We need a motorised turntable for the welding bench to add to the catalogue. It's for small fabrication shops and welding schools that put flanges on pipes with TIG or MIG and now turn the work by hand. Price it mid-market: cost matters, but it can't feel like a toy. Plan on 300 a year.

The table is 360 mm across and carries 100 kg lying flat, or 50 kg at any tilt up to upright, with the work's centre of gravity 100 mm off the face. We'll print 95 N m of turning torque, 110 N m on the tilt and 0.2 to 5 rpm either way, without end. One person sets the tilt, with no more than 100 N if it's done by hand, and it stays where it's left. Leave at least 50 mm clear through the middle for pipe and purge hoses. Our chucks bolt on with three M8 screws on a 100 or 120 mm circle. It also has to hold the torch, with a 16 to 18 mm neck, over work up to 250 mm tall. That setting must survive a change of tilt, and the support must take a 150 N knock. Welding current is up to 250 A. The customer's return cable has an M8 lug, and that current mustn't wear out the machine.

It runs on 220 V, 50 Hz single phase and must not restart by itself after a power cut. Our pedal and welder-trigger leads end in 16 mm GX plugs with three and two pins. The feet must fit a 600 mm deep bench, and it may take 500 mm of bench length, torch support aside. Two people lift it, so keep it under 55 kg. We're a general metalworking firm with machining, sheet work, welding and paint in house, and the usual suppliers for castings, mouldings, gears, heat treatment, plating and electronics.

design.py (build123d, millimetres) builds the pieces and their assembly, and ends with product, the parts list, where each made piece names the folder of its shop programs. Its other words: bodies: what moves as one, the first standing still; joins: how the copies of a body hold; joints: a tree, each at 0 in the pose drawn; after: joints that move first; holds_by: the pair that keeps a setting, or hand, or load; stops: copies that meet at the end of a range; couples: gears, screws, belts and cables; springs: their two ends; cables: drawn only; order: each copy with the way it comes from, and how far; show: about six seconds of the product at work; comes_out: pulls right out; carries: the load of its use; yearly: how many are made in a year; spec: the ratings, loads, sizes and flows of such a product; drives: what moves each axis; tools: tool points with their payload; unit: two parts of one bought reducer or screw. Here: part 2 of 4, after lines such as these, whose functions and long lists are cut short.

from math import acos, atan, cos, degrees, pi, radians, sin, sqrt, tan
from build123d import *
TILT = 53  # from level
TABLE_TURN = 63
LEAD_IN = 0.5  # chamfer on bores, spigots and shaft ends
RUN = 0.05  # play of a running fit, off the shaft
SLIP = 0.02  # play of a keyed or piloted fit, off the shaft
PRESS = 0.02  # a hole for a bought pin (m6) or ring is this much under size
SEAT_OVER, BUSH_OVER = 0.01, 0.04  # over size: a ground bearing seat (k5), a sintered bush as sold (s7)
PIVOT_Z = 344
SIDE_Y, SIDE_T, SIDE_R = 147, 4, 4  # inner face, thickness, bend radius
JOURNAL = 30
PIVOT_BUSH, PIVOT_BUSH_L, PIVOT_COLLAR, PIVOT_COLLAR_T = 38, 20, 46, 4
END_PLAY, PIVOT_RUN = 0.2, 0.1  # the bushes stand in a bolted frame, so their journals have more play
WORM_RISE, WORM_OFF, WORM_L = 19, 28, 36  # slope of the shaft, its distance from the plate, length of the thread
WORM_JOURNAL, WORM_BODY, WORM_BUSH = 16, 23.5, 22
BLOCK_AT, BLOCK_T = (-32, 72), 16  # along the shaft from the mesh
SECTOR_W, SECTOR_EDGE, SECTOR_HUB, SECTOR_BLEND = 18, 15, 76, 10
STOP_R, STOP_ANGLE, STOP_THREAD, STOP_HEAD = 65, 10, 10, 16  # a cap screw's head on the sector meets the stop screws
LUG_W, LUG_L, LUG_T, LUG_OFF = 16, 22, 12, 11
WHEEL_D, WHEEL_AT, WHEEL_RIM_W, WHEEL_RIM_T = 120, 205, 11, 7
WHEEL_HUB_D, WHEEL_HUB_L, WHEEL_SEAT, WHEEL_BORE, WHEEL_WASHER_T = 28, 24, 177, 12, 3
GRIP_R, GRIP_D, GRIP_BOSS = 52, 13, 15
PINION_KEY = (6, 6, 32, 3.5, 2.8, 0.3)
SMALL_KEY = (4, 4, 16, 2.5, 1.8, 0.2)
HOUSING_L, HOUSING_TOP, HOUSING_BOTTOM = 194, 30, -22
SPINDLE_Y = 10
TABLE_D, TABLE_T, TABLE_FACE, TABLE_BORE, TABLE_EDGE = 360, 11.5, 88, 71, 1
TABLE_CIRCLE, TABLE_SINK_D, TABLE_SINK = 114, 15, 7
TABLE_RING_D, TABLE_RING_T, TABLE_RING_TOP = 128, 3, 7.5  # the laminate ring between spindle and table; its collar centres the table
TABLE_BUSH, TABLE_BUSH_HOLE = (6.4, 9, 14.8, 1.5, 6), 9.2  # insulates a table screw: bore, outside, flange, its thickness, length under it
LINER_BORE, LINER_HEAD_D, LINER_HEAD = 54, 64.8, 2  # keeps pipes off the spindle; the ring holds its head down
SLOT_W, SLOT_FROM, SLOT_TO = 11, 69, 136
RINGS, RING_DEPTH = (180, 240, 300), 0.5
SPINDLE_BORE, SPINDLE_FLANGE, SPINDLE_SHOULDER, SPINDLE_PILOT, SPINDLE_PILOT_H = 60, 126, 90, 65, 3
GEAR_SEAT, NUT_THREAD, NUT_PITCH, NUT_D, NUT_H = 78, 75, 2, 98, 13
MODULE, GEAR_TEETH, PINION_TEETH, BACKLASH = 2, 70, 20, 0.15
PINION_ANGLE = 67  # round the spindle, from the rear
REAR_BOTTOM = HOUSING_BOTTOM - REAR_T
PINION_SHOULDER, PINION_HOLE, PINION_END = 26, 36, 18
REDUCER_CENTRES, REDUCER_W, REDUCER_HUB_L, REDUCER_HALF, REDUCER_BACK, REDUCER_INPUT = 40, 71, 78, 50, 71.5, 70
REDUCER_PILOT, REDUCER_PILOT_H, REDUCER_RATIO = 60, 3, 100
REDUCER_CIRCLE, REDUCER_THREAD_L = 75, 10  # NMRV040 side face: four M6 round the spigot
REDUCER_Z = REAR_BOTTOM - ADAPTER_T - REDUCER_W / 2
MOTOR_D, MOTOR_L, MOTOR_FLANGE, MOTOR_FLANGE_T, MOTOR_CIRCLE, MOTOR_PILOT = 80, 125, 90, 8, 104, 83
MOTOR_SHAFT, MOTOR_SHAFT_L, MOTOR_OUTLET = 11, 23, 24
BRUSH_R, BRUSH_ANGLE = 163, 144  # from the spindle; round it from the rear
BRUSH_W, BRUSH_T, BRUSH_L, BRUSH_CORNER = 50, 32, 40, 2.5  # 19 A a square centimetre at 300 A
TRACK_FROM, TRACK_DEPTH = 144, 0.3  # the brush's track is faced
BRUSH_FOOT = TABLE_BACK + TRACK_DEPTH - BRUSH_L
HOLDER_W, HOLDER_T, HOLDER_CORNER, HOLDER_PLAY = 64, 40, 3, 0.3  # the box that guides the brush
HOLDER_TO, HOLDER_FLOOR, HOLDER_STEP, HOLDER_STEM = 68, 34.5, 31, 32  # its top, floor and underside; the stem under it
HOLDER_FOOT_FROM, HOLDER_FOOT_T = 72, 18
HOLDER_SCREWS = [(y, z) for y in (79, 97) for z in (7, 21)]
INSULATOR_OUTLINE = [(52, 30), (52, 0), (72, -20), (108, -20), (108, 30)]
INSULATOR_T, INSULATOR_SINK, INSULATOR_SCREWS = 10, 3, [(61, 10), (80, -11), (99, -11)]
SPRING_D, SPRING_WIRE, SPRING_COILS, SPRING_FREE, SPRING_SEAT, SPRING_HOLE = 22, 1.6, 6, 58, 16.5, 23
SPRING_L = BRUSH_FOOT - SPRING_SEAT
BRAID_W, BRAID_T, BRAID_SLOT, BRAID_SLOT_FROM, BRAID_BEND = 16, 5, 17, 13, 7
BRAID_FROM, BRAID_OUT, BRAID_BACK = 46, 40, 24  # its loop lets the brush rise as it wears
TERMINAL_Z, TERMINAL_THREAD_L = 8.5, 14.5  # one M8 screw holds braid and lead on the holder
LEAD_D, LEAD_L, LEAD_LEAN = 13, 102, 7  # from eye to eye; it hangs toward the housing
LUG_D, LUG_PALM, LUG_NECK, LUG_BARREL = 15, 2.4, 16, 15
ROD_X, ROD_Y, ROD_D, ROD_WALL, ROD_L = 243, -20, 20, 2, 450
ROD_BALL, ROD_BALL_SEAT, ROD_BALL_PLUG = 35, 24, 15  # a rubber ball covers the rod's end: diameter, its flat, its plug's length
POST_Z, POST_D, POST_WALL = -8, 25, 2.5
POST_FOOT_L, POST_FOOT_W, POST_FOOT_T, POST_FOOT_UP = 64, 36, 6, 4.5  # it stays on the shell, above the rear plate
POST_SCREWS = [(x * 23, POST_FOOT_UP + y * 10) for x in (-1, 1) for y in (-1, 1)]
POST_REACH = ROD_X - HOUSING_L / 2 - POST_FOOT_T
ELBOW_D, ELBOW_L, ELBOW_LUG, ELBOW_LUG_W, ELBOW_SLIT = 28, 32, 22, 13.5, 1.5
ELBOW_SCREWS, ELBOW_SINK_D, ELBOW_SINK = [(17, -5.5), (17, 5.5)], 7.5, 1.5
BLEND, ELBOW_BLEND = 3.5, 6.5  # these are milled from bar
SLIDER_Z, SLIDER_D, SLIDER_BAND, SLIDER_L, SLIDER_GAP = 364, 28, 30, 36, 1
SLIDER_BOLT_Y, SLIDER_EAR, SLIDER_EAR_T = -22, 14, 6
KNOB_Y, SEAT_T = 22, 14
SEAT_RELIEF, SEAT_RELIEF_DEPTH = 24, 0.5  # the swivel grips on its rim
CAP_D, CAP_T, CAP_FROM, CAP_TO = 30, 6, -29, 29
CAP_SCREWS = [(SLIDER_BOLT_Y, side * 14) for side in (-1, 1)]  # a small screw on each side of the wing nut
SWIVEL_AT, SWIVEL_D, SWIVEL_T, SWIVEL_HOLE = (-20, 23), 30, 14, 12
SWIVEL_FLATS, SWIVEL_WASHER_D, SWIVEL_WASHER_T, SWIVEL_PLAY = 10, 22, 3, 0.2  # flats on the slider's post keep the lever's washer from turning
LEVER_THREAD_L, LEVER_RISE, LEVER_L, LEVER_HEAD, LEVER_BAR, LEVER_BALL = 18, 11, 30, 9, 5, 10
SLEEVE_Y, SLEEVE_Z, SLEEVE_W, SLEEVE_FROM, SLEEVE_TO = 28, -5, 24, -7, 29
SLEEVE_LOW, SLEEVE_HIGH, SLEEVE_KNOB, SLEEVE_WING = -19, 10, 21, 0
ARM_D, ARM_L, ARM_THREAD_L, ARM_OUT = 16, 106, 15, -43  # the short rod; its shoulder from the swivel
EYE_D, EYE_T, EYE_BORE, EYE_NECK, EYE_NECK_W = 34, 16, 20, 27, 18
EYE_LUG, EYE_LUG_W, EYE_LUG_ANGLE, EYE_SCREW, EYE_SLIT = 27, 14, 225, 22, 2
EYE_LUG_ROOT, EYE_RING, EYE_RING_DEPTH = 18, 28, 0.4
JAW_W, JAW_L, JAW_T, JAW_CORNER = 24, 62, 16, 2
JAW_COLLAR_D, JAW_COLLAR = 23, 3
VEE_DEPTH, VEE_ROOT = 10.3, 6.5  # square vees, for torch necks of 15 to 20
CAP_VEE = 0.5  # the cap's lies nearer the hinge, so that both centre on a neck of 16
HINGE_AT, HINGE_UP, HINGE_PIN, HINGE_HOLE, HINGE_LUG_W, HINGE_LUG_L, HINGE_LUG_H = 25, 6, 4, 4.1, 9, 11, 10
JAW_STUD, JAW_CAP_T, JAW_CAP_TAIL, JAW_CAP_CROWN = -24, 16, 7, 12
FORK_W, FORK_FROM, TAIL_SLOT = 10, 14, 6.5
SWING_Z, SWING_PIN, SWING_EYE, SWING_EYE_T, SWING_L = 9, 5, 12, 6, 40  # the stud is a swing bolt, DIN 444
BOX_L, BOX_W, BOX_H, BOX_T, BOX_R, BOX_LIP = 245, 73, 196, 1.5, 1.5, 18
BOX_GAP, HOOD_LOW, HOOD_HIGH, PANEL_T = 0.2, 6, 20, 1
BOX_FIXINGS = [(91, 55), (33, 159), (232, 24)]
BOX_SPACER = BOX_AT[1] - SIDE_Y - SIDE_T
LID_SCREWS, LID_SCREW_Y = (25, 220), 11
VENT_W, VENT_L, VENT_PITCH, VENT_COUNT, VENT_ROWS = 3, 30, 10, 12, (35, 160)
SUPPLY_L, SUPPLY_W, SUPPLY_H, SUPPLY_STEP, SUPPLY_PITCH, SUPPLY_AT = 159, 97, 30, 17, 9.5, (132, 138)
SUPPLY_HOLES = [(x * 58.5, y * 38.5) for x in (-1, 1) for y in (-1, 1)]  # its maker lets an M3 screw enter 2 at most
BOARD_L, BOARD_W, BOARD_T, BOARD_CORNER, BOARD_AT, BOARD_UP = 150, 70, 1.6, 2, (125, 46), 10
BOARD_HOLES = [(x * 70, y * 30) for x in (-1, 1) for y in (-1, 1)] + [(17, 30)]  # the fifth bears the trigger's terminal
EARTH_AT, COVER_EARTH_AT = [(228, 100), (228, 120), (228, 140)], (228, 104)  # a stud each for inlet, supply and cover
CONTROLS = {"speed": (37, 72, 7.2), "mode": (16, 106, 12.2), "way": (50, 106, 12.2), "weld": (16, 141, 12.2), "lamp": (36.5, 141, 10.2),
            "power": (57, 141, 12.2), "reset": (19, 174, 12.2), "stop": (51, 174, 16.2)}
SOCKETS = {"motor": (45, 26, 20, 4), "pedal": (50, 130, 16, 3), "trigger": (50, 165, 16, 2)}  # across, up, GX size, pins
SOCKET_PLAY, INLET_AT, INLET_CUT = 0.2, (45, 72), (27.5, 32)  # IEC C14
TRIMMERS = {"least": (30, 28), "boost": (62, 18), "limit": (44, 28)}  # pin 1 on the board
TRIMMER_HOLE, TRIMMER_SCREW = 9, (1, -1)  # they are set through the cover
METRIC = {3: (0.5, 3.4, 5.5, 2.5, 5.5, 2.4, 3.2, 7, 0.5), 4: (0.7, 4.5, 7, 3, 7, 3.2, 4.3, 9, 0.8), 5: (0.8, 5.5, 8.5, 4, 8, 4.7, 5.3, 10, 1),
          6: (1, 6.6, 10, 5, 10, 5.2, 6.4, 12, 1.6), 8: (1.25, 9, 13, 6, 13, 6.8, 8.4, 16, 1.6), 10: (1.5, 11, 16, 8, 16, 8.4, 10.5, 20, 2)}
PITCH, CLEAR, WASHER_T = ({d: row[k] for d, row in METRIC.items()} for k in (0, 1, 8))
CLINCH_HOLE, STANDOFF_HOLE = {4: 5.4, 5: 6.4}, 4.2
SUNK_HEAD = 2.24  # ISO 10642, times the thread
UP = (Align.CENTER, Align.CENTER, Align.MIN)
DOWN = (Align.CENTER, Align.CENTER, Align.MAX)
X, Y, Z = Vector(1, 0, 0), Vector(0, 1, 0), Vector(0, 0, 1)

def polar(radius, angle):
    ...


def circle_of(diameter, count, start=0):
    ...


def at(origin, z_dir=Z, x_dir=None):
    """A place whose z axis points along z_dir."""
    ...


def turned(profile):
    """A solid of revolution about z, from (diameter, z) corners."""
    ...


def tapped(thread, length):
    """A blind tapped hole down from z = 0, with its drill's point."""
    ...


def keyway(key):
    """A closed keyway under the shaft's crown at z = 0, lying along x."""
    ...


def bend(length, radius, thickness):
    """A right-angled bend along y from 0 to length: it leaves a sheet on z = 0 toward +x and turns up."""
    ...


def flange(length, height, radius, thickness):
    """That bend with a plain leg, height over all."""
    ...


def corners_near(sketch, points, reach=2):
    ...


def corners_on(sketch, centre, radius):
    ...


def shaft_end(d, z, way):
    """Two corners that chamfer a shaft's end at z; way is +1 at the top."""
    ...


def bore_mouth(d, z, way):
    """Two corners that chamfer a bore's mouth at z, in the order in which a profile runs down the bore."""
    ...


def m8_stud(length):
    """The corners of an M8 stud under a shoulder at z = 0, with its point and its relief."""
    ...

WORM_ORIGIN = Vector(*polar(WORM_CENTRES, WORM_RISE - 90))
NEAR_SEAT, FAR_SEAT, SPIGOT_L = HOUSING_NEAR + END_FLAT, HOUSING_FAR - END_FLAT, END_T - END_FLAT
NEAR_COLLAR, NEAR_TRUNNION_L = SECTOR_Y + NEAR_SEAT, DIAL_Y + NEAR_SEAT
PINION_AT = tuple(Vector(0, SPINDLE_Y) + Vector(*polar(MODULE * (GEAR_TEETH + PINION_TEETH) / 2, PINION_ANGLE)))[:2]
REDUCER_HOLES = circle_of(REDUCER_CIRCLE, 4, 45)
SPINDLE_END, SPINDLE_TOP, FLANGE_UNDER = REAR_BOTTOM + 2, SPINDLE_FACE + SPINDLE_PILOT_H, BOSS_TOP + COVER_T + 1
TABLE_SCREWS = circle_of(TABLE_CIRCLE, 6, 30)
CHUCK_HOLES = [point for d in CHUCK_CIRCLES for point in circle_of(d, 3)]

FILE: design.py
def make_faceplate():
    """z = 0 is the working face."""
    with BuildPart() as plate:
        Cylinder(TABLE_D / 2, TABLE_T, align=DOWN)
        Hole(TABLE_BORE / 2)
        chamfer(plate.edges().group_by(Axis.Z)[-1], TABLE_EDGE)
        with BuildSketch(Plane.XZ):  # centring rings
            for d in RINGS:
                Polygon((d / 2 - RING_DEPTH, 0), (d / 2, -RING_DEPTH), (d / 2 + RING_DEPTH, 0), align=None)
        revolve(axis=Axis.Z, mode=Mode.SUBTRACT)
        with BuildSketch(Plane.XY.offset(-TABLE_T)):  # the brush's track
            Circle(TABLE_D / 2)
            Circle(TRACK_FROM, mode=Mode.SUBTRACT)
        extrude(amount=TRACK_DEPTH, mode=Mode.SUBTRACT)
        with BuildSketch():
            with PolarLocations((SLOT_FROM + SLOT_TO) / 2, 3):
                SlotOverall(SLOT_TO - SLOT_FROM, SLOT_W)
        extrude(amount=-TABLE_T, mode=Mode.SUBTRACT)
        with Locations(*TABLE_SCREWS):
            CounterBoreHole(TABLE_BUSH_HOLE / 2, TABLE_SINK_D / 2, TABLE_SINK)
        with Locations(*CHUCK_HOLES):
            Hole(8 / 2)
    return plate.part


LIP = SPINDLE_PILOT_H + LINER_HEAD
TABLE_RING_PROFILE = [(SPINDLE_PILOT, 0), (TABLE_RING_D, 0), (TABLE_RING_D, TABLE_RING_T), (TABLE_BORE - SLIP, TABLE_RING_T),
                      *shaft_end(TABLE_BORE - SLIP, TABLE_RING_TOP, 1), (LINER_BORE, TABLE_RING_TOP), (LINER_BORE, LIP), (SPINDLE_PILOT, LIP)]


def make_table_ring():
    """Insulates the faceplate from the spindle; z = 0 lies on the spindle's flange."""
    with BuildPart() as insulation:
        add(turned(TABLE_RING_PROFILE))
        with Locations(*TABLE_SCREWS):
            Hole(TABLE_BUSH_HOLE / 2)
    return insulation.part


LINER_D, LINER_TOP = SPINDLE_BORE - PIVOT_RUN, SPINDLE_TOP + LINER_HEAD
LINER_PROFILE = [(LINER_BORE, REAR_BOTTOM), (LINER_D, REAR_BOTTOM), (LINER_D, SPINDLE_TOP), (LINER_HEAD_D, SPINDLE_TOP), (LINER_HEAD_D, LINER_TOP), (LINER_BORE, LINER_TOP)]


def make_bore_liner():
    with BuildPart() as liner:
        add(turned(LINER_PROFILE))
    return liner.part


def bearing_ring(size, outer):
    """One ring of a sealed ball bearing; the outer one carries balls and seals."""
    bore, d, width = size
    parting, race = bore + 0.32 * (d - bore), width / 2  # the balls lock the rings together along the axis
    if outer:
        return turned([(parting + 0.2, 0.5), (d - 0.3 * (d - bore), 0.5), (d - 0.3 * (d - bore), 0), *shaft_end(d, 0, -1), *shaft_end(d, width, 1),
                       (d - 0.3 * (d - bore), width), (d - 0.3 * (d - bore), width - 0.5), (parting + 0.2, width - 0.5),
                       (parting + 0.2, race + 1), (parting - 1.8, race), (parting + 0.2, race - 1)])
    return turned([(parting, 0), (parting, race - 1), (parting - 2, race), (parting, race + 1), (parting, width), *bore_mouth(bore, width, 1), *bore_mouth(bore, 0, -1)])


def make_spindle_nut():
    with BuildPart() as nut:
        add(turned([(NUT_THREAD, 0), (NUT_D, 0), (NUT_D, NUT_H - 3), (NUT_D - 10, NUT_H), (NUT_THREAD, NUT_H)]))
        with PolarLocations(NUT_D / 2, 4):
            Box(7, 8, NUT_H, align=UP, mode=Mode.SUBTRACT)
    return nut.part


REDUCER_WHEEL, REDUCER_WORM, REDUCER_SLEEVE = 62, 17, 30
MOTOR_HOLES = circle_of(MOTOR_CIRCLE, 4, 45)


def make_reducer_case():
    """Bought: the output is the z axis, the worm lies along y, and the motor's flange faces -y."""
    length, middle, half = REDUCER_HALF + REDUCER_BACK, (REDUCER_BACK - REDUCER_HALF) / 2, REDUCER_W / 2
    face = Plane(at((REDUCER_CENTRES, -REDUCER_INPUT, 0), Y))
    with BuildPart() as case:
        for side in (-1, 1):  # the two mounting faces, dished round a ribbed boss
            with BuildSketch(Plane.XY.offset(side * half)):
                with Locations((middle, 0)):
                    RectangleRounded(length, 2 * REDUCER_HALF, 6)
            extrude(amount=-side * 8)
            with BuildSketch(Plane.XY.offset(side * half)):
                with Locations((middle, 0)):
                    RectangleRounded(length - 8, 2 * REDUCER_HALF - 8, 4)
                Circle(REDUCER_PILOT / 2 + 5, mode=Mode.SUBTRACT)
                with Locations(*circle_of(REDUCER_CIRCLE, 8)):
                    Circle(7, mode=Mode.SUBTRACT)
            extrude(amount=-side * 4, mode=Mode.SUBTRACT)
        Cylinder(REDUCER_HALF - 7, REDUCER_W - 10)
        Cylinder((REDUCER_PILOT - SLIP) / 2, REDUCER_W + 2 * REDUCER_PILOT_H)
        with Locations((REDUCER_CENTRES, 0, 0)):
            Box(2 * (REDUCER_BACK - REDUCER_CENTRES) - 16, 2 * REDUCER_HALF - 6, REDUCER_W - 10)
        with Locations(*[(middle, 0, z) for z in (-18, -9, 0, 9, 18)]):  # cooling fins
            Box(length - 4, 2 * REDUCER_HALF - 14, 2)
        with Locations(*REDUCER_HOLES):
            Cylinder(6.5, REDUCER_W - 10)
        with BuildSketch(face):
            Circle(26)
        extrude(amount=REDUCER_INPUT - REDUCER_HALF + 4)
        with BuildSketch(face):
            RectangleRounded(MOTOR_FLANGE, MOTOR_FLANGE, 6)
            with Locations(*MOTOR_HOLES):
                Circle(6 / 2, mode=Mode.SUBTRACT)
        extrude(amount=10)
        with Locations(face.location):
            Cylinder(MOTOR_PILOT / 2, REDUCER_PILOT_H + 0.5, align=UP, mode=Mode.SUBTRACT)
            add(turned([(0, 0), (REDUCER_WORM + 4.2, 0), (REDUCER_WORM + 4.2, 96), (REDUCER_WORM + 0.2, 96), (REDUCER_WORM + 0.2, 99.9),  # a shoulder keeps the worm in
                        (REDUCER_WORM + 4.2, 99.9), (REDUCER_WORM + 4.2, REDUCER_INPUT + 42), (0, REDUCER_INPUT + 42)]), mode=Mode.SUBTRACT)
        Cylinder(REDUCER_WHEEL / 2 + 2, 20.2, mode=Mode.SUBTRACT)
        Hole(REDUCER_SLEEVE / 2 + RUN)
        with Locations(*[at((x, y, side * half), side * Z) for x, y in REDUCER_HOLES for side in (-1, 1)]):
            add(tapped(6, REDUCER_THREAD_L), mode=Mode.SUBTRACT)
    return case.part


def make_reducer_wheel():
    with BuildPart() as wheel:
        Cylinder(REDUCER_WHEEL / 2, 20)
        Cylinder(REDUCER_SLEEVE / 2, REDUCER_HUB_L)
        Hole(PINION_END / 2)
        Box(PINION_END / 2 + PINION_KEY[4], PINION_KEY[0], REDUCER_HUB_L, align=(Align.MIN, Align.CENTER, Align.CENTER), mode=Mode.SUBTRACT)
    return wheel.part


def make_reducer_worm():
    """z = 0 is the motor's flange."""
    journal, mouth = REDUCER_WORM + 4.1, REDUCER_PILOT_H + 1
    with BuildPart() as worm:
        add(turned([(0, MOTOR_SHAFT_L + 1), (MOTOR_SHAFT, MOTOR_SHAFT_L + 1), (MOTOR_SHAFT, mouth), (journal, mouth), (journal, 40), (REDUCER_WORM, 40),
                    (REDUCER_WORM, 100), (journal, 100), (journal, REDUCER_INPUT + 41.9), (0, REDUCER_INPUT + 41.9)]))
        Box(MOTOR_SHAFT / 2 + SMALL_KEY[4], SMALL_KEY[0], MOTOR_SHAFT_L + 1, align=(Align.MIN, Align.CENTER, Align.MIN), mode=Mode.SUBTRACT)
    return worm.part


MOTOR_KEY_Z = 13.5


def make_motor_stator():
    """Bought: the shaft points along +z from the flange at z = 0; the lead leaves toward +y."""
    with BuildPart() as stator:
        with BuildSketch():
            RectangleRounded(MOTOR_FLANGE, MOTOR_FLANGE, 6)
            with Locations(*MOTOR_HOLES):
                Circle(CLEAR[6] / 2, mode=Mode.SUBTRACT)
        extrude(amount=-MOTOR_FLANGE_T)
        add(turned([(0, -MOTOR_L), (MOTOR_D - 24, -MOTOR_L), (MOTOR_D - 12, 6 - MOTOR_L), (MOTOR_D - 8, 30 - MOTOR_L), (MOTOR_D, 32 - MOTOR_L), (MOTOR_D, 0),
                    (MOTOR_PILOT - SLIP, 0), *shaft_end(MOTOR_PILOT - SLIP, REDUCER_PILOT_H, 1), (0, REDUCER_PILOT_H)]))
        with Locations(at((0, 0, 18 - MOTOR_L), Y)):  # brush caps
            Cylinder(7, MOTOR_D - 4)
        with Locations(at((0, 0, -MOTOR_OUTLET), Y)):  # the lead's gland
            Cylinder(8, MOTOR_D / 2 + 12, align=UP)
        with Locations((0, 0, 5 - MOTOR_L)):
            Cylinder(MOTOR_SHAFT / 2 + RUN, MOTOR_L, align=UP, mode=Mode.SUBTRACT)
        with Locations((0, 0, -14)):
            Cylinder(26, MOTOR_L - 28, align=DOWN, mode=Mode.SUBTRACT)
    return stator.part


def make_motor_rotor():
    with BuildPart() as rotor:
        add(turned([(0, 5.1 - MOTOR_L), (MOTOR_SHAFT - SLIP, 5.1 - MOTOR_L), (MOTOR_SHAFT - SLIP, 14.1 - MOTOR_L), (26, 14.1 - MOTOR_L), (26, 34 - MOTOR_L),
                    (51, 34 - MOTOR_L), (51, -14.1), (MOTOR_SHAFT - SLIP, -14.1), *shaft_end(MOTOR_SHAFT - SLIP, MOTOR_SHAFT_L, 1), (0, MOTOR_SHAFT_L)]))
        with Locations(at((MOTOR_SHAFT / 2, 0, MOTOR_KEY_Z), X, Z)):
            add(keyway(SMALL_KEY), mode=Mode.SUBTRACT)
    return rotor.part


# ---------------------------------------------------------------- weld return

def make_insulator():
    """x and y are the head's y and z; z = 0 carries the holder."""
    with BuildPart() as plate:
        with BuildSketch() as outline:
            Polygon(*INSULATOR_OUTLINE, align=None)
            fillet(outline.vertices(), 3)
            with Locations(*INSULATOR_SCREWS):
                Circle(CLEAR[5] / 2, mode=Mode.SUBTRACT)
        extrude(amount=INSULATOR_T)
        with Locations(*[(x, y, INSULATOR_T) for x, y in HOLDER_SCREWS]):  # these heads lie deep, clear of the housing
            CounterSinkHole(CLEAR[4] / 2, SUNK_HEAD * 4 / 2 + INSULATOR_SINK, counter_sink_angle=90)
    return plate.part


# Brush and holder: x runs along the track, y away from the spindle, and z is the head's
BRUSH_PLACE = Pos(0, SPINDLE_Y) * Rot(0, 0, BRUSH_ANGLE - 90) * Pos(0, BRUSH_R)
HOLDER_X = -HOUSING_L / 2 - INSULATOR_T
HOLDER_FACE = BRUSH_PLACE.inverse() * Pos(HOLDER_X, 0)  # the head's axes, on the insulator
HOLDER_HOLES, HOLDER_THREAD_L = [HOLDER_FACE * at((0, y, z), X) for y, z in HOLDER_SCREWS], 10.5


def make_brush_holder():
    half = HOLDER_STEM / 2
    with BuildPart() as holder:
        with BuildSketch() as stem:
            Rectangle(HOLDER_STEM, HOLDER_STEM, align=(Align.CENTER, Align.MAX))
            Rectangle(half, half, align=Align.MIN)
            Circle(half)
            with Locations(HOLDER_FACE * Pos(0, HOLDER_FOOT_FROM)):
                Rectangle(HOLDER_FOOT_T, HOLDER_STEM, align=(Align.MAX, Align.MIN))
                Rectangle(HOLDER_W, 2 * HOLDER_W, align=(Align.MIN, Align.CENTER), mode=Mode.SUBTRACT)
            fillet(stem.vertices().filter_by(lambda v: abs(v.X + half) < 0.01 and v.Y < -1), HOLDER_FOOT_T / 2)
        extrude(amount=HOLDER_STEP)
        with BuildSketch(Plane.XY.offset(HOLDER_STEP)):
            RectangleRounded(HOLDER_W, HOLDER_T, HOLDER_CORNER)
        extrude(amount=HOLDER_TO - HOLDER_STEP)
        with BuildSketch(Plane.XY.offset(HOLDER_FLOOR)):
            RectangleRounded(BRUSH_W + HOLDER_PLAY, BRUSH_T + HOLDER_PLAY, BLEND)
        extrude(amount=HOLDER_TO, mode=Mode.SUBTRACT)
        with BuildSketch(Plane.XY.offset(HOLDER_STEP)):  # the brush drops in with its braid
            with Locations((BRAID_SLOT_FROM, 0)):
                RectangleRounded(HOLDER_W, BRAID_SLOT, BLEND, align=(Align.MIN, Align.CENTER))
        extrude(amount=HOLDER_TO, mode=Mode.SUBTRACT)
        with Locations((0, 0, SPRING_SEAT)):
            Cylinder(SPRING_HOLE / 2, HOLDER_TO, align=UP, mode=Mode.SUBTRACT)
        with Locations(*HOLDER_HOLES):
            add(tapped(4, HOLDER_THREAD_L), mode=Mode.SUBTRACT)
        with Locations(at((half, 0, TERMINAL_Z), X)):
            add(tapped(8, TERMINAL_THREAD_L), mode=Mode.SUBTRACT)
    return holder.part


def make_brush():
    """Bought, with its braid."""
    with BuildPart() as brush:
        with Locations((0, 0, BRUSH_FOOT)):
            Box(BRUSH_W, BRUSH_T, BRUSH_L, align=UP)
        chamfer(brush.edges().filter_by(Axis.Z), BRUSH_CORNER)
    return brush.part


def make_brush_braid():
    down = (HOLDER_STEM + BRAID_T) / 2
    with BuildPart() as braid:
        with BuildLine(Plane.XZ):
            FilletPolyline((BRUSH_W / 2, BRAID_FROM), (BRAID_OUT, BRAID_FROM), (BRAID_OUT, BRAID_BACK), (down, BRAID_BACK), (down, 0), radius=BRAID_BEND)
        with BuildSketch(Plane(at((BRUSH_W / 2, 0, BRAID_FROM), X))):
            RectangleRounded(BRAID_W, BRAID_T, 1)
        sweep()
        with Locations(at((down, 0, TERMINAL_Z), X)):
            Cylinder(8.4 / 2, 2 * BRAID_T, mode=Mode.SUBTRACT)
    return braid.part


def make_brush_lead():
    """Bought, with a lug at each end; the upper eye is the origin."""
    with BuildPart() as lead:
        with Locations((0, 0, -LEAD_L / 2)):
            Cylinder(LEAD_D / 2, LEAD_L - 2 * (LUG_NECK + LUG_BARREL))
    return lead.part


def make_return_lug():
    """The eye, for an M8 bolt, lies about y; the barrel points up."""
    with BuildPart() as lug:
        with Locations((0, 0, LUG_NECK)):
            Cylinder(LEAD_D / 2 - 0.2, LUG_BARREL, align=UP)
        with BuildSketch(Plane.XZ):
            Circle(LUG_D / 2)
            Polygon((-LUG_D / 2, 0), (LUG_D / 2, 0), (5, LUG_NECK + 1), (-5, LUG_NECK + 1), align=None)
            Circle(8.4 / 2, mode=Mode.SUBTRACT)
        extrude(amount=LUG_PALM / 2, both=True)
    return lug.part


def make_brush_spring():
    with BuildPart() as spring:
        Cylinder(SPRING_D / 2, SPRING_L, align=UP)
        Hole(SPRING_D / 2 - SPRING_WIRE)
    return spring.part


# ---------------------------------------------------------------- torch mast

def make_post_foot():
    with BuildPart() as foot:
        with BuildSketch():
            with Locations((0, POST_FOOT_UP)):
                RectangleRounded(POST_FOOT_L, POST_FOOT_W, 3)
            Circle(4, mode=Mode.SUBTRACT)  # vents the post
            with Locations(*POST_SCREWS):
                Circle(CLEAR[5] / 2, mode=Mode.SUBTRACT)
        extrude(amount=POST_FOOT_T)
    return foot.part


POST_L = POST_REACH - 8


def make_post():
    with BuildPart() as post:
        with BuildSketch(Plane.YZ):
            Circle(POST_D / 2)
            Circle(POST_D / 2 - POST_WALL, mode=Mode.SUBTRACT)
        extrude(amount=POST_L)
        with Locations((POST_REACH, 0)):  # coped for the clamp
            Hole(ELBOW_D / 2)
    return post.part


def make_elbow_clamp():
    with BuildPart() as clamp:
        with BuildSketch() as outline:
            Circle(ELBOW_D / 2)
            Rectangle(ELBOW_LUG, ELBOW_LUG_W, align=(Align.MIN, Align.CENTER))
            fillet(outline.vertices().group_by(Axis.X)[-1], 1)
            fillet(corners_on(outline, (0, 0), ELBOW_D / 2).group_by(Axis.X)[-1], ELBOW_BLEND)
        extrude(amount=ELBOW_L / 2, both=True)
        with Locations((0, 0, ELBOW_L / 2)):
            CounterSinkHole(ROD_D / 2, ROD_D / 2 + LEAD_IN, counter_sink_angle=90)
        Box(ELBOW_LUG, ELBOW_SLIT, ELBOW_L, align=(Align.MIN, Align.CENTER, Align.CENTER), mode=Mode.SUBTRACT)
        for way, y, d in ((Y, 0, 4), (-Y, 0, CLEAR[4]), (-Y, ELBOW_SINK - ELBOW_LUG_W / 2, ELBOW_SINK_D)):
            with Locations(*[at((x, y, z), way) for x, z in ELBOW_SCREWS]):
                Cylinder(d / 2, ELBOW_LUG_W, align=UP, mode=Mode.SUBTRACT)
    return clamp.part


ROD_BORE = ROD_D - 2 * ROD_WALL
ROD_PROFILE = [*shaft_end(ROD_D - RUN, 0, -1), *shaft_end(ROD_D - RUN, ROD_L, 1), *bore_mouth(ROD_BORE, ROD_L, 1), *bore_mouth(ROD_BORE, 0, -1)]


def make_long_rod():
    with BuildPart() as rod:
        add(turned(ROD_PROFILE))
    return rod.part


def make_rod_ball():
    """Bought: its plug sits in the rod's bore, under z = 0."""
    with BuildPart() as ball:
        with Locations((0, 0, sqrt(ROD_BALL ** 2 - ROD_BALL_SEAT ** 2) / 2)):
            Sphere(ROD_BALL / 2)
        split(bisect_by=Plane.XY)
        Cylinder((ROD_BORE + PRESS) / 2, ROD_BALL_PLUG, align=DOWN)
    return ball.part


KNOB_THREAD_L = 10
SWIVEL_POST, FLATS_FROM, POST_TOP = SWIVEL_HOLE - PIVOT_RUN, SWIVEL_T - 0.5, SWIVEL_T + SWIVEL_WASHER_T - 0.5


def make_slider():
    """The half of the rod clamp that carries the swivel's seat, whose face is z = 0; the rod is the z axis."""
    with BuildPart() as slider:
        Cylinder(SLIDER_D / 2, SLIDER_L)
        for d, depth in ((SLIDER_D, SEAT_T), (SLIDER_BAND, SLIDER_EAR / 2)):
            with BuildSketch() as seat:
                Circle(d / 2)
                with Locations(SWIVEL_AT):
                    Circle(SWIVEL_D / 2)
                Polygon((0, 0), (0, CAP_TO), (SWIVEL_AT[0], CAP_TO), SWIVEL_AT, (1 - SLIDER_D / 2, 0), align=None)
                fillet(corners_on(seat, (0, 0), d / 2).filter_by(lambda v: v.X < -1), BLEND)
                fillet(corners_on(seat, SWIVEL_AT, SWIVEL_D / 2), BLEND)
            extrude(amount=-depth)
        with BuildSketch() as ear:
            Circle(SLIDER_BAND / 2)
            Rectangle(SLIDER_EAR_T, -CAP_FROM, align=Align.MAX)
            fillet(corners_on(ear, (0, 0), SLIDER_BAND / 2).sort_by(Axis.X)[0], BLEND)
        extrude(amount=SLIDER_EAR / 2, both=True)
        fillet(slider.edges().filter_by(Axis.X).group_by(Axis.Y)[0], SLIDER_EAR / 2 - 0.5)
        split(bisect_by=Plane.YZ, keep=Keep.BOTTOM)
        Hole(ROD_D / 2)
        with Locations(SWIVEL_AT):
            Cylinder(SEAT_RELIEF / 2, SEAT_RELIEF_DEPTH, align=DOWN, mode=Mode.SUBTRACT)
        with BuildSketch(Plane.XY.offset(-SEAT_RELIEF_DEPTH)):
            with Locations(SWIVEL_AT):
                Circle(SWIVEL_POST / 2)
        extrude(amount=SEAT_RELIEF_DEPTH + FLATS_FROM)
        with BuildSketch(Plane.XY.offset(FLATS_FROM)):
            with Locations(SWIVEL_AT):
                Circle(SWIVEL_POST / 2)
                Rectangle(SWIVEL_FLATS, SWIVEL_HOLE, mode=Mode.INTERSECT)
        extrude(amount=POST_TOP - FLATS_FROM)
        with Locations((*SWIVEL_AT, POST_TOP)):
            add(tapped(6, LEVER_THREAD_L + 1.5), mode=Mode.SUBTRACT)
        with Locations(at((-SLIDER_EAR_T, SLIDER_BOLT_Y, 0), -X)):
            CounterSinkHole(CLEAR[5] / 2, SUNK_HEAD * 5 / 2, counter_sink_angle=90)
        with Locations(at((0, KNOB_Y, -SEAT_T / 2), X)):
            add(tapped(6, KNOB_THREAD_L), mode=Mode.SUBTRACT)
    return slider.part


def make_swivel_washer():
    with BuildPart() as washer_:
        with BuildSketch(mode=Mode.PRIVATE) as hole:
            Circle((SWIVEL_HOLE + SWIVEL_PLAY) / 2)
            Rectangle(SWIVEL_FLATS + SWIVEL_PLAY, SWIVEL_WASHER_D, mode=Mode.INTERSECT)
        with BuildSketch():
            Circle(SWIVEL_WASHER_D / 2)
            add(hole.sketch, mode=Mode.SUBTRACT)
        extrude(amount=SWIVEL_WASHER_T)
    return washer_.part


def make_slider_cap():
    """Lies tight on the slider at the bolt; the knob draws the gap on the other side shut."""
    with BuildPart() as cap:
        with BuildSketch() as outline:
            Polygon((0, CAP_FROM), (CAP_T, CAP_FROM), (CAP_T, CAP_TO), (0, CAP_TO), align=None)
            Circle(CAP_D / 2)
            fillet(corners_on(outline, (0, 0), CAP_D / 2).filter_by(lambda v: abs(v.X - CAP_T) < 0.01), BLEND)
            Circle(ROD_D / 2, mode=Mode.SUBTRACT)
            Rectangle(SLIDER_GAP, CAP_TO, align=Align.MIN, mode=Mode.SUBTRACT)
        extrude(amount=SLIDER_L / 2, both=True)
        split(bisect_by=Plane.YZ)
        for y, z, thread in ((SLIDER_BOLT_Y, 0, 5), (KNOB_Y, -SEAT_T / 2, 6)):
            with Locations(at((CAP_T, y, z), X)):
                Hole(CLEAR[thread] / 2)
        with Locations(*[at((CAP_T, y, z), X) for y, z in CAP_SCREWS]):
            Hole(3 / 2)
    return cap.part


def make_cross_head():
    """A disc that swivels on the slider at z = 0, and a sleeve along x for the short rod."""
    inner = SLEEVE_Y - SLEEVE_W / 2
    with BuildPart() as head:
        with BuildSketch(Plane.YZ.offset(SLEEVE_FROM)) as sleeve:
            with Locations((SLEEVE_Y, (SLEEVE_LOW + SLEEVE_HIGH) / 2)):
                Rectangle(SLEEVE_W, SLEEVE_HIGH - SLEEVE_LOW)
            fillet(corners_near(sleeve, [(inner, SLEEVE_LOW), (inner + SLEEVE_W, SLEEVE_LOW), (inner + SLEEVE_W, SLEEVE_HIGH)]), SLEEVE_W / 2 - 2)
        extrude(amount=SLEEVE_TO - SLEEVE_FROM)
        with BuildSketch() as web:
            Circle(SWIVEL_D / 2)
            Polygon((SLEEVE_FROM, 0), (SWIVEL_D / 2 - 3, 0), (SWIVEL_D / 2 - 3, inner), (SWIVEL_D / 2 + 3, inner), (SWIVEL_D / 2 + 3, inner + 2), (SLEEVE_FROM, inner + 2), align=None)
            fillet(corners_on(web, (0, 0), SWIVEL_D / 2).filter_by(lambda v: v.Y > 1) + corners_near(web, [(SWIVEL_D / 2 - 3, inner)], 1), BLEND)
        extrude(amount=SLEEVE_HIGH)
        Cylinder(SWIVEL_D / 2, SWIVEL_T, align=UP)
        Hole(SWIVEL_HOLE / 2)
        with Locations(at((SLEEVE_TO, SLEEVE_Y, SLEEVE_Z), X)):
            CounterSinkHole(ARM_D / 2, ARM_D / 2 + LEAD_IN, counter_sink_angle=90)
        for x, thread, way in ((SLEEVE_KNOB, 6, -Z), (SLEEVE_WING, 4, Z)):
            with Locations(at((x, SLEEVE_Y, SLEEVE_Z), way)):
                Cylinder(thread / 2, SLEEVE_W, align=UP, mode=Mode.SUBTRACT)
    return head.part


ARM_PROFILE = [*m8_stud(ARM_THREAD_L), *shaft_end(ARM_D - RUN, 0, -1), *shaft_end(ARM_D - RUN, ARM_L, 1), (0, ARM_L)]


def make_short_rod():
    with BuildPart() as rod:
        add(turned(ARM_PROFILE))
    return rod.part


EYE_LUG_PLACE = Rot(0, 0, EYE_LUG_ANGLE)
EYE_THREAD_L = EYE_NECK - EYE_BORE / 2


def make_swivel_eye():
    with BuildPart() as eye:
        with BuildSketch() as outline:
            Circle(EYE_D / 2)
            Rectangle(EYE_NECK, EYE_NECK_W, align=(Align.MIN, Align.CENTER))
            with Locations(EYE_LUG_PLACE):
                Rectangle(EYE_LUG, EYE_LUG_W, align=(Align.MIN, Align.CENTER))
            fillet([v for v in outline.vertices() if Vector(v).length > EYE_D / 2 + 1], 1)
            fillet(corners_on(outline, (0, 0), EYE_D / 2), BLEND)
        extrude(amount=EYE_T / 2, both=True)
        with BuildSketch(Plane(EYE_LUG_PLACE * Plane.XZ.location), mode=Mode.PRIVATE) as waste:  # the lugs are rounded about their bolt
            with Locations((EYE_LUG_ROOT, 0)):
                Rectangle(EYE_LUG, 2 * EYE_T, align=(Align.MIN, Align.CENTER))
                RectangleRounded(2 * (EYE_LUG - EYE_LUG_ROOT), 2 * (EYE_LUG - EYE_SCREW), EYE_LUG - EYE_SCREW - 0.1, mode=Mode.SUBTRACT)
            fillet(waste.vertices().filter_by(lambda v: v.X < EYE_LUG_ROOT + 0.1 and abs(v.Y) < EYE_T / 2), BLEND)
        extrude(waste.sketch, amount=EYE_LUG_W / 2 + BLEND, both=True, mode=Mode.SUBTRACT)
        with BuildSketch(Plane.XZ):
            Polygon((EYE_RING / 2 - EYE_RING_DEPTH, EYE_T / 2), (EYE_RING / 2, EYE_T / 2 - EYE_RING_DEPTH), (EYE_RING / 2 + EYE_RING_DEPTH, EYE_T / 2), align=None)
        revolve(axis=Axis.Z, mode=Mode.SUBTRACT)
        with Locations((0, 0, EYE_T / 2)):
            CounterSinkHole(EYE_BORE / 2, EYE_BORE / 2 + LEAD_IN, counter_sink_angle=90)
        with Locations(EYE_LUG_PLACE):
            Box(EYE_LUG, EYE_SLIT, EYE_T, align=(Align.MIN, Align.CENTER, Align.CENTER), mode=Mode.SUBTRACT)
        with Locations(EYE_LUG_PLACE * at((EYE_SCREW, 0, 0), Y)):
            Cylinder(CLEAR[4] / 2, 2 * EYE_LUG_W, mode=Mode.SUBTRACT)
        with Locations(at((EYE_NECK, 0, 0), X)):
            Cylinder(8 / 2, EYE_NECK, align=DOWN, mode=Mode.SUBTRACT)
    return eye.part


JAW_BOSS_L, JAW_THREAD_L = JAW_COLLAR + EYE_T + END_PLAY, 11
SWING_FLOOR, SWING_SLOT_TO = SWING_Z - SWING_EYE / 2 - 0.5, JAW_STUD + SWING_EYE / 2


def vee(y, z, way):
    """The section of a vee whose mouth lies at z; way is +1 if it goes up into the piece."""
    with BuildSketch(mode=Mode.PRIVATE) as notch:
        Polygon(*[(y - VEE_DEPTH, z), (y + VEE_DEPTH, z), (y, z + way * VEE_DEPTH)][::way], align=None)
        fillet(corners_near(notch, [(y, z + way * VEE_DEPTH)]), VEE_ROOT)
    return notch.sketch


def make_torch_jaw():
    """Its boss, under z = 0, turns in the eye; the torch's neck lies along x."""
    with BuildPart() as jaw:
        with BuildSketch():
            RectangleRounded(JAW_W, JAW_L, JAW_CORNER)
        extrude(amount=JAW_T)
        with BuildSketch(Plane.XY.offset(JAW_T)):
            with Locations((0, HINGE_AT)):
                RectangleRounded(HINGE_LUG_W, HINGE_LUG_L, JAW_CORNER)
        extrude(amount=HINGE_LUG_H)
        add(turned([(0, -JAW_BOSS_L), *shaft_end(EYE_BORE - RUN, -JAW_BOSS_L, -1), (EYE_BORE - RUN, -JAW_COLLAR), (JAW_COLLAR_D, -JAW_COLLAR), (JAW_COLLAR_D, 0), (0, 0)]))
        with BuildSketch(Plane.YZ):
            add(vee(0, JAW_T, -1))
            for y, z, d in ((HINGE_AT, JAW_T + HINGE_UP, HINGE_HOLE), (JAW_STUD, SWING_Z, SWING_PIN - PRESS)):
                with Locations((y, z)):
                    Circle(d / 2)
        extrude(amount=JAW_W / 2, both=True, mode=Mode.SUBTRACT)
        with BuildSketch(Plane.XY.offset(SWING_FLOOR)):
            with Locations((0, SWING_SLOT_TO - JAW_L / 4)):
                SlotCenterToCenter(JAW_L / 2, TAIL_SLOT, rotation=90)
        extrude(amount=JAW_T, mode=Mode.SUBTRACT)
        with Locations(at((0, 0, -JAW_BOSS_L), -Z)):
            add(tapped(5, JAW_THREAD_L), mode=Mode.SUBTRACT)
    return jaw.part


def make_torch_cap():
    """z = 0 lies on the jaw. The two vees shut to 14.6; on a neck of 16 the cap stands 5 degrees open."""
    end, heel = JAW_L / 2, 2 * HINGE_UP
    with BuildPart() as cap:
        with BuildSketch(Plane.YZ) as outline:
            Polygon((-end, 0), (end, 0), (end, heel), (JAW_CAP_CROWN, JAW_CAP_T), (-JAW_CAP_CROWN, JAW_CAP_T), (-JAW_CAP_CROWN - 5, JAW_CAP_TAIL), (-end, JAW_CAP_TAIL), align=None)
            fillet(corners_near(outline, [(end, 0)]), HINGE_UP + 0.5)
            fillet(corners_near(outline, [(-JAW_CAP_CROWN - 5, JAW_CAP_TAIL)]), BLEND)
            fillet(corners_near(outline, [(end, heel), (JAW_CAP_CROWN, JAW_CAP_T), (-JAW_CAP_CROWN, JAW_CAP_T), (-end, JAW_CAP_TAIL)]), JAW_CORNER)
            add(vee(CAP_VEE, 0, 1), mode=Mode.SUBTRACT)
            with Locations((HINGE_AT, HINGE_UP)):
                Circle((HINGE_PIN - PRESS) / 2, mode=Mode.SUBTRACT)
        extrude(amount=JAW_W / 2, both=True)
        with BuildSketch():
            with Locations((0, FORK_FROM)):
                RectangleRounded(FORK_W, JAW_L, BLEND, align=(Align.CENTER, Align.MIN))
            with Locations((0, JAW_STUD - JAW_L / 4)):
                SlotCenterToCenter(JAW_L / 2, TAIL_SLOT, rotation=90)
        extrude(amount=JAW_CAP_T, mode=Mode.SUBTRACT)
    return cap.part


def make_jaw_stud():
    """Bought: the eye lies about x, and the thread points up."""
    with BuildPart() as bolt:
        add(turned([(0, 0), (5, 0), *shaft_end(5, SWING_L, 1), (0, SWING_L)]))
        with Locations(at((0, 0, 0), X)):
            Cylinder(SWING_EYE / 2, SWING_EYE_T)
            Hole((SWING_PIN + RUN) / 2)
    return bolt.part

def fluted_knob(d, stem, thread, length):
    """Bought: an aluminium knob whose stem ends on z = 0, with its stud below."""
    with BuildPart() as knob:
        add(turned([(0, -length), *shaft_end(thread, -length, -1), (thread, 0), (12, 0), (14, 3), (14, stem + 5), (d - 7, stem + 5), (d - 6, stem), (d, stem),
                    (d, stem + 0.22 * d), (d - 5, stem + 0.28 * d), (0, stem + 0.3 * d)]))
        with PolarLocations(d / 2 + 4, 12):
            Cylinder(5, stem + d, align=UP, mode=Mode.SUBTRACT)
    return knob.part


BIG_KNOB, SMALL_KNOB = (40, 35, 6, 14), (30, 15, 6, 8)
LEVER_NECK = LEVER_L - sqrt(LEVER_BALL ** 2 - LEVER_BAR ** 2) / 2  # where the bar meets its ball


def make_clamp_lever():
    """Bought: an M6 screw with a collar, and a cross hole along x for its bar."""
    top = LEVER_RISE + LEVER_HEAD / 2
    with BuildPart() as lever:
        add(turned([*shank(6, LEVER_THREAD_L), (6, 0), (16, 0), *shaft_end(16, 2.5, 1), (LEVER_HEAD, 2.5), *shaft_end(LEVER_HEAD, top, 1), (0, top)]))
        with Locations(at((0, 0, LEVER_RISE), X)):
            Hole((LEVER_BAR + RUN) / 2)
    return lever.part


def make_lever_bar():
    """Slides through the screw's head, as on a vice, and so passes the mast; its tail is upset."""
    tail = -LEVER_HEAD / 2
    with BuildPart() as bar:
        add(turned([(0, tail - 1.5), *shaft_end(LEVER_BAR + 2, tail - 1.5, -1), (LEVER_BAR + 2, tail), (LEVER_BAR, tail), (LEVER_BAR, LEVER_L), (0, LEVER_L)]))
        with Locations((0, 0, LEVER_L)):
            Sphere(LEVER_BALL / 2)
    return bar.part


# ---------------------------------------------------------------- control box: x to the rear, y away from the frame, z up

BOX_BEND = BOX_T + BOX_R
SUPPLY_SCREWS = [(SUPPLY_AT[0] + x, SUPPLY_AT[1] - y) for x, y in SUPPLY_HOLES]
BOARD_POSTS = [(BOARD_AT[0] - x, BOARD_AT[1] + y) for x, y in BOARD_HOLES]


def make_box_tray():
    wide, high = BOX_L - 2 * BOX_BEND, BOX_H - 2 * BOX_BEND
    with BuildPart() as tray:
        with BuildSketch(Plane.XZ):
            with Locations((BOX_L / 2, BOX_H / 2)):
                Rectangle(wide, high)
            for points, d in ((BOX_FIXINGS, CLINCH_HOLE[5]), (SUPPLY_SCREWS, CLEAR[3]), (BOARD_POSTS, STANDOFF_HOLE), (EARTH_AT, 4)):
                with Locations(*points):
                    Circle(d / 2, mode=Mode.SUBTRACT)
        extrude(amount=-BOX_T)
        with Locations(at((BOX_BEND, 0, BOX_BEND), Y, -X), at((BOX_L - BOX_BEND, 0, BOX_H - BOX_BEND), Y, X)):  # front and rear walls
            add(flange(high, BOX_W, BOX_R, BOX_T))
        with Locations(at((BOX_BEND, 0, BOX_H - BOX_BEND), Y, Z), at((BOX_L - BOX_BEND, 0, BOX_BEND), Y, -Z)):  # lips for the cover
            add(flange(wide, BOX_LIP, BOX_R, BOX_T))
        with BuildSketch(Plane.YZ):
            for y, z, d in CONTROLS.values():
                with Locations((y, z)):
                    Circle(d / 2)
        extrude(amount=BOX_T, mode=Mode.SUBTRACT)
        with BuildSketch(Plane.YZ.offset(BOX_L)):
            for y, z, d, pins in SOCKETS.values():
                with Locations((y, z)):
                    Circle((d + SOCKET_PLAY) / 2)
            with Locations(INLET_AT):
                RectangleRounded(*INLET_CUT, 1)
        extrude(amount=-BOX_T, mode=Mode.SUBTRACT)
        with Locations(*[(x, LID_SCREW_Y) for x in LID_SCREWS]):
            Hole(CLINCH_HOLE[4] / 2)
    return tray.part


def make_box_cover():
    """Top, outer side and bottom in one; its front edge stands out as a hood over the panel."""
    side, low, high = BOX_W + BOX_GAP + BOX_T, BOX_R - BOX_GAP, BOX_H - BOX_R
    start = side - BOX_BEND
    with BuildPart() as cover:
        with BuildSketch(Plane.XZ.offset(-side)):
            Polygon((-HOOD_LOW, low), (BOX_L, low), (BOX_L, high), (-HOOD_HIGH, high), align=None)
            with Locations(*[(BOX_L / 2, z) for z in VENT_ROWS]):
                with GridLocations(VENT_PITCH, 0, VENT_COUNT, 1):
                    SlotOverall(VENT_L, VENT_W, rotation=90, mode=Mode.SUBTRACT)
            with Locations(*[(BOARD_AT[0] - x - TRIMMER_SCREW[0], BOARD_AT[1] + y + TRIMMER_SCREW[1]) for x, y in TRIMMERS.values()]):
                Circle(TRIMMER_HOLE / 2, mode=Mode.SUBTRACT)
            with Locations(COVER_EARTH_AT):
                Circle(4 / 2, mode=Mode.SUBTRACT)
        extrude(amount=BOX_T)
        add([at((BOX_L, side, high), -Y, Z) * bend(BOX_L + HOOD_HIGH, BOX_R, BOX_T), at((-HOOD_LOW, side, low), -Y, -Z) * bend(BOX_L + HOOD_LOW, BOX_R, BOX_T)])
        for z, root, edge in ((BOX_H, HOOD_HIGH, HOOD_HIGH), (-BOX_GAP - BOX_T, HOOD_LOW, PANEL_T)):
            with BuildSketch(Plane.XY.offset(z)):
                Polygon((-edge, 0), (BOX_L, 0), (BOX_L, start), (-root, start), align=None)
                with Locations(*[(x, LID_SCREW_Y) for x in LID_SCREWS]):
                    Circle(CLEAR[4] / 2, mode=Mode.SUBTRACT)
            extrude(amount=BOX_T)
    return cover.part


def make_panel():
    with BuildPart() as panel:
        with BuildSketch():
            with Locations((BOX_W / 2, BOX_H / 2)):
                RectangleRounded(BOX_W - 1, BOX_H - 1, 1)
            for x, y, d in CONTROLS.values():
                with Locations((x, y)):
                    Circle(d / 2, mode=Mode.SUBTRACT)
        extrude(amount=PANEL_T)
    return panel.part


def make_speed_board():
    with BuildPart() as board:
        with BuildSketch():
            RectangleRounded(BOARD_L, BOARD_W, BOARD_CORNER)
            with Locations(*BOARD_HOLES):
                Circle(3.2 / 2, mode=Mode.SUBTRACT)
        extrude(amount=BOARD_T)
    return board.part


# Bought electrical parts. Those in the panel have z = 0 on its face and reach behind it toward -z.
FRONT_T = PANEL_T + BOX_T
SUPPLY_ENDS = [(SUPPLY_L / 2 - SUPPLY_STEP / 2, 3 - SUPPLY_W / 2 + (k + 0.5) * SUPPLY_PITCH, SUPPLY_H - 10.5) for k in range(7)]  # L, N, earth, -, -, +, +
TOGGLE_CASE, TOGGLE_ROWS, TOGGLE_TAB = (29, 20), (-9.5, 0, 9.5), 8
TOGGLE_POLES = {2: (-5.25, 5.25), 3: (-10.5, 10.5, 0)}
SOCKET_BACK = 12 + BOX_T


def make_power_supply():
    with BuildPart() as supply:
        with Locations((-SUPPLY_STEP / 2, 0, 0)):
            Box(SUPPLY_L - SUPPLY_STEP, SUPPLY_W, SUPPLY_H, align=UP)
        Box(SUPPLY_L, SUPPLY_W, 1.5, align=UP)
        with Locations((SUPPLY_ENDS[3][0] - 1, SUPPLY_ENDS[3][1], 0)):
            Box(SUPPLY_STEP - 2, 7 * SUPPLY_PITCH + 1.5, SUPPLY_H - 13, align=UP)
        with Locations(*SUPPLY_ENDS):
            Cylinder(3.3, 2.5, align=DOWN)
        with Locations((-SUPPLY_STEP / 2, 0, SUPPLY_H)):
            with GridLocations(8, 0, 16, 1):
                Box(4, SUPPLY_W - 20, 2, mode=Mode.SUBTRACT)
        with Locations(*SUPPLY_HOLES):
            Cylinder(3 / 2, 3, align=UP, mode=Mode.SUBTRACT)
    return supply.part


def panel_nut(thread, across, height):
    with BuildPart() as nut:
        with BuildSketch():
            RegularPolygon(across / 2, 6, major_radius=False)
            Circle(thread / 2, mode=Mode.SUBTRACT)
        extrude(amount=height)
    return nut.part


def make_toggle_body(poles, rows):
    with BuildPart() as body:
        with Locations((0, 0, -FRONT_T)):
            Box(2 * max(TOGGLE_POLES[poles]) + 8.5, *TOGGLE_CASE, align=DOWN)
            Cylinder(6, 12, align=UP)
        with Locations(*[(x, y, -FRONT_T - TOGGLE_CASE[1]) for x in TOGGLE_POLES[poles] for y in rows]):
            Box(6.3, 0.8, TOGGLE_TAB, align=DOWN)
        with Locations((0, 0, 4)):
            Cylinder(2.5, 6, align=UP, mode=Mode.SUBTRACT)
            Cylinder(3, 1.5, align=UP, mode=Mode.SUBTRACT)
    return body.part


def make_toggle_lever():
    with BuildPart() as lever:
        add(turned([(0, 4), (5.9, 4), (5.9, 5.4), (4.9, 5.4), (4.9, 7), (3.6, 10), (6, 24.5), (5, 26.3), (3, 27), (0, 27)]))
    return lever.part


def tabbed_body(profile, tabs):
    """A round switch or socket with solder tabs 5 long under its lowest face."""
    with BuildPart() as body:
        add(turned(profile))
        with Locations(*[(x, y, profile[0][1]) for x, y in tabs]):
            Box(0.8, 2.4, 5, align=DOWN)
    return body.part


def pair(pitch):
    return [(-pitch / 2, 0), (pitch / 2, 0)]


def make_stop_body():
    return tabbed_body([(0, -29), (15.8, -29), (15.8, -10), (16, -10), (16, 0), (20, 0), (20, 4), (18, 5), (13.3, 5), (13.3, 2), (14.3, 2), (14.3, 0), (0, 0)], pair(9))


def make_stop_head():
    with BuildPart() as head:
        add(turned([(0, 0), (14.2, 0), (14.2, 1.9), (13.2, 1.9), (13.2, 13), (30, 13), (30, 27), (0, 27)]))
        fillet(head.edges().group_by(Axis.Z)[-1], 7)
    return head.part


def make_reset_body():
    return tabbed_body([(0, -18), (10, -18), (10, -12), (12, -12), (12, 0), (14, 0), (14, 0.7), (12.4, 1.5), (9.1, 1.5), (9.1, 0.5), (10.2, 0.5), (10.2, -1), (0, -1)], pair(5))


def make_reset_button():
    return turned([(0, -1), (10.1, -1), (10.1, 0.4), (9, 0.4), *shaft_end(9, 3.5, 1), (0, 3.5)])


def make_lamp():
    return tabbed_body([(0, -22), (10, -22), (10, 0), (12, 0), (12, 1.2), (10.8, 1.8), (6.5, 1.8), (4.5, 3.1), (0, 3.1)], pair(4))


def make_potentiometer():
    back = -FRONT_T - 8.5
    return tabbed_body([(0, back), (16.5, back), (16.5, -FRONT_T), (7, -FRONT_T), (7, 4.5), (6.1, 4.5), (6.1, -4), (0, -4)], [(x, 0) for x in (-5, 0, 5)])


def make_potentiometer_shaft():
    return turned([(0, -4), (6, -4), *shaft_end(6, 13, 1), (0, 13)])


def make_speed_knob():
    with BuildPart() as knob:
        add(turned([(12.5, 0), (15, 0), *shaft_end(15, 16, 1), (0, 16), (0, 12), (6, 12), (6, 4), (12.5, 4)]))
        with PolarLocations(7.5, 24):
            Box(0.5, 0.5, 13, rotation=(0, 0, 45), align=UP, mode=Mode.SUBTRACT)
    return knob.part


def socket_pins(name):
    d, pins = SOCKETS[name][2:]
    return circle_of({16: 7.6, 20: 11}[d], pins)


def make_socket(name):
    back, d = -BOX_T, SOCKETS[name][2]
    return tabbed_body([(0, back - 7), (d, back - 7), (d, back - 2.5), (d + 3, back - 2.5), (d + 3, back), (d, back), (d, 10), (d - 3, 10), (d - 3, -0.5), (0, -0.5)],
                       socket_pins(name))


PLUG_END = 44.5


def make_motor_plug():
    return turned([(0, -0.5), (16.7, -0.5), (16.7, 10), (20, 10), (20, 3), (23.5, 3), (23.5, 16), (21, 16), (21, 30), (15, 35), (15, PLUG_END), (0, PLUG_END)])


def make_box_spacer():
    """Bought: its stud points down from z = 0."""
    with BuildPart() as spacer:
        with BuildSketch():
            RegularPolygon(8 / 2, 6, major_radius=False)
        extrude(amount=BOX_SPACER)
        add(threaded_rod(5, 8))
        with Locations((0, 0, BOX_SPACER)):
            Cylinder(5 / 2, 10, align=DOWN, mode=Mode.SUBTRACT)
    return spacer.part


INLET_TABS, INLET_BACK = [(-7, 3), (7, 3), (0, 7)], 32


def make_inlet():
    with BuildPart() as inlet:
        with BuildSketch():
            RectangleRounded(31, 36, 2)
        extrude(amount=3)
        with BuildSketch():
            RectangleRounded(INLET_CUT[0] - 0.4, INLET_CUT[1] - 0.4, 2)
        extrude(amount=8 - INLET_BACK)
        with BuildSketch(Plane.XY.offset(3)):
            Polygon((-12.3, -3.3), (12.3, -3.3), (12.3, 8.3), (7.3, 13.3), (-7.3, 13.3), (-12.3, 8.3), align=None)
        extrude(amount=-16.5, mode=Mode.SUBTRACT)
        with Locations(*[(x, y, -INLET_BACK) for x, y in INLET_TABS]):
            Box(0.8, 4.8, INLET_BACK + 1, align=UP)
        with Locations((0, -10, 3)):  # the fuse's drawer
            Box(24, 8, 2, mode=Mode.SUBTRACT)
        for side in (-1, 1):  # snaps behind the wall
            with BuildSketch(Plane.XZ):
                root = side * (INLET_CUT[0] / 2 - 0.5)
                Polygon(*[(root, -BOX_T - 0.05), (root + side, -BOX_T - 0.05), (root, -BOX_T - 6)][::-side], align=None)
            extrude(amount=4, both=True)
    return inlet.part


# ---------------------------------------------------------------- standard parts

def socketed(profile, key, depth):
    with BuildPart() as screw:
        add(turned(profile))
        with BuildSketch(Plane.XY.offset(profile[-1][1])):
            RegularPolygon(key / 2, 6, major_radius=False)
        extrude(amount=-depth, mode=Mode.SUBTRACT)
    return screw.part


def shank(d, length):
    return [(0, -length), (d - 1, -length), (d, 0.5 - length)]


def cap_screw(d, length):
    head, key = METRIC[d][2:4]
    return socketed([*shank(d, length), (d, 0), (head, 0), (head, 0.9 * d), (head - 0.2 * d, d), (0, d)], key, 0.55 * d)


def button_screw(d, length):
    return socketed([*shank(d, length), (d, 0), (1.9 * d, 0), (1.9 * d, 0.08 * d), (1.5 * d, 0.36 * d), (0.8 * d, 0.55 * d), (0, 0.55 * d)], 0.62 * d, 0.35 * d)


def sunk_screw(d, length):
    return socketed([*shank(d, length), (d, -0.62 * d), (SUNK_HEAD * d, 0), (0, 0)], 0.62 * d, 0.4 * d)


def set_screw(d, length):
    return socketed([*shank(d, length), (d, 0), (0, 0)], d / 2, 0.6 * d)


def threaded_rod(d, length):
    return turned([*shank(d, length), *shaft_end(d, 0, 1), (0, 0)])


def ring(bore, d, height):
    return turned([(bore, 0), (d, 0), (d, height), (bore, height)])


def washer(d):
    return ring(*METRIC[d][6:])


def hex_nut(d):
    return panel_nut(d, *METRIC[d][4:6])


def pin(d, length):
    return turned([(0, 0), *shaft_end(d, 0, -1), *shaft_end(d, length, 1), (0, length)])


def clinch_nut(d):
    outside = {4: 7.9, 5: 8.7}[d]
    return turned([(d, -0.9), (CLINCH_HOLE[d], -0.9), (CLINCH_HOLE[d], 0), (outside, 0), (outside, 2), (d, 2)])


def parallel_key(key):
    with BuildPart() as bar:
        with BuildSketch():
            SlotOverall(key[2], key[0])
        extrude(amount=key[1])
        chamfer(bar.faces().sort_by(Axis.Z)[0].edges() + bar.faces().sort_by(Axis.Z)[-1].edges(), key[5])
    return bar.part


def winged(d, length=0):
    """A wing nut, or with a length a wing screw."""
    with BuildPart() as wing:
        Cone(d, 0.8 * d, 1.3 * d, align=UP)
        with BuildSketch(Plane.XZ) as wings:
            half = [(0.7 * d, 0.4 * d), (2.5 * d, 1.6 * d), (2.5 * d, 2.6 * d), (1.3 * d, 2.6 * d), (0.7 * d, 1.2 * d)]
            Polygon(*half, *[(-x, z) for x, z in half[::-1]], align=None)
            fillet(wings.vertices().filter_by(lambda v: v.Y > 1.5 * d), 0.45 * d)
        extrude(amount=0.2 * d, both=True)
        if length:
            add(turned([*shank(d, length), (d, 0), (0, 0)]))
        else:
            Hole(d / 2)
    return wing.part


def make_pivot_bush():
    low = PIVOT_COLLAR_T - PIVOT_BUSH_L
    return turned([*shaft_end(PIVOT_BUSH + BUSH_OVER, low, -1), (PIVOT_BUSH + BUSH_OVER, 0), (PIVOT_COLLAR, 0), (PIVOT_COLLAR, PIVOT_COLLAR_T), *bore_mouth(JOURNAL, PIVOT_COLLAR_T, 1), *bore_mouth(JOURNAL, low, -1)])


def make_table_bush():
    """Its flange lies on z = 0."""
    bore, d, flange_d, flange_t, length = TABLE_BUSH
    return turned([(bore, -length), (d, -length), (d, 0), (flange_d, 0), (flange_d, flange_t), (bore, flange_t)])


def make_worm_bush():
    return turned([*shaft_end(WORM_BUSH + BUSH_OVER, 0, -1), *shaft_end(WORM_BUSH + BUSH_OVER, BLOCK_T, 1), *bore_mouth(WORM_JOURNAL, BLOCK_T, 1), *bore_mouth(WORM_JOURNAL, 0, -1)])


# ---------------------------------------------------------------- where the sub-assemblies stand

NEAR = at((0, -SIDE_Y, PIVOT_Z), -Y)  # the side plates' inner faces, x to the rear and y up
FAR = at((0, SIDE_Y, PIVOT_Z), -Y)
PIVOTS = [at((0, side * (SIDE_Y + SIDE_T), PIVOT_Z), side * Y, -side * X) for side in (-1, 1)]
STOPS = [NEAR * Rot(0, 0, angle) * at((STOP_R, 0, -LUG_T / 2), way, x_dir) for angle, way, x_dir in ((STOP_ANGLE - 90, -Y, -X), (STOP_ANGLE, Y, X))]
WORM = NEAR * Location(WORM_ORIGIN, WORM_RISE) * at((0, 0, -WORM_OFF), X, Y)
WHEEL = WORM * Location((0, 0, WHEEL_SEAT), 90)
GRIP = WHEEL * Pos(GRIP_R, 0, WHEEL_AT - WHEEL_SEAT + (WHEEL_RIM_W + 1) / 2)
HEAD = Pos(0, 0, PIVOT_Z) * Rot(0, -TILT, 0)
NEAR_END = HEAD * at((0, NEAR_SEAT, 0), -Y, -Z)
SECTOR = NEAR_END * Pos(0, 0, NEAR_COLLAR)
STOP_BOLT = SECTOR * Pos(*polar(STOP_R, STOP_ANGLE), SECTOR_W)
AXIS = HEAD * Pos(0, SPINDLE_Y)
TABLE = AXIS * Rot(0, 0, TABLE_TURN)
REDUCER = HEAD * Pos(*PINION_AT, REDUCER_Z)
PINION = HEAD * Location((*PINION_AT, 0), PINION_ANGLE + 180 + 180 / PINION_TEETH + (PINION_ANGLE - TABLE_TURN) * GEAR_TEETH / PINION_TEETH)
MOTOR = REDUCER * at((REDUCER_CENTRES, -REDUCER_INPUT, 0), Y)
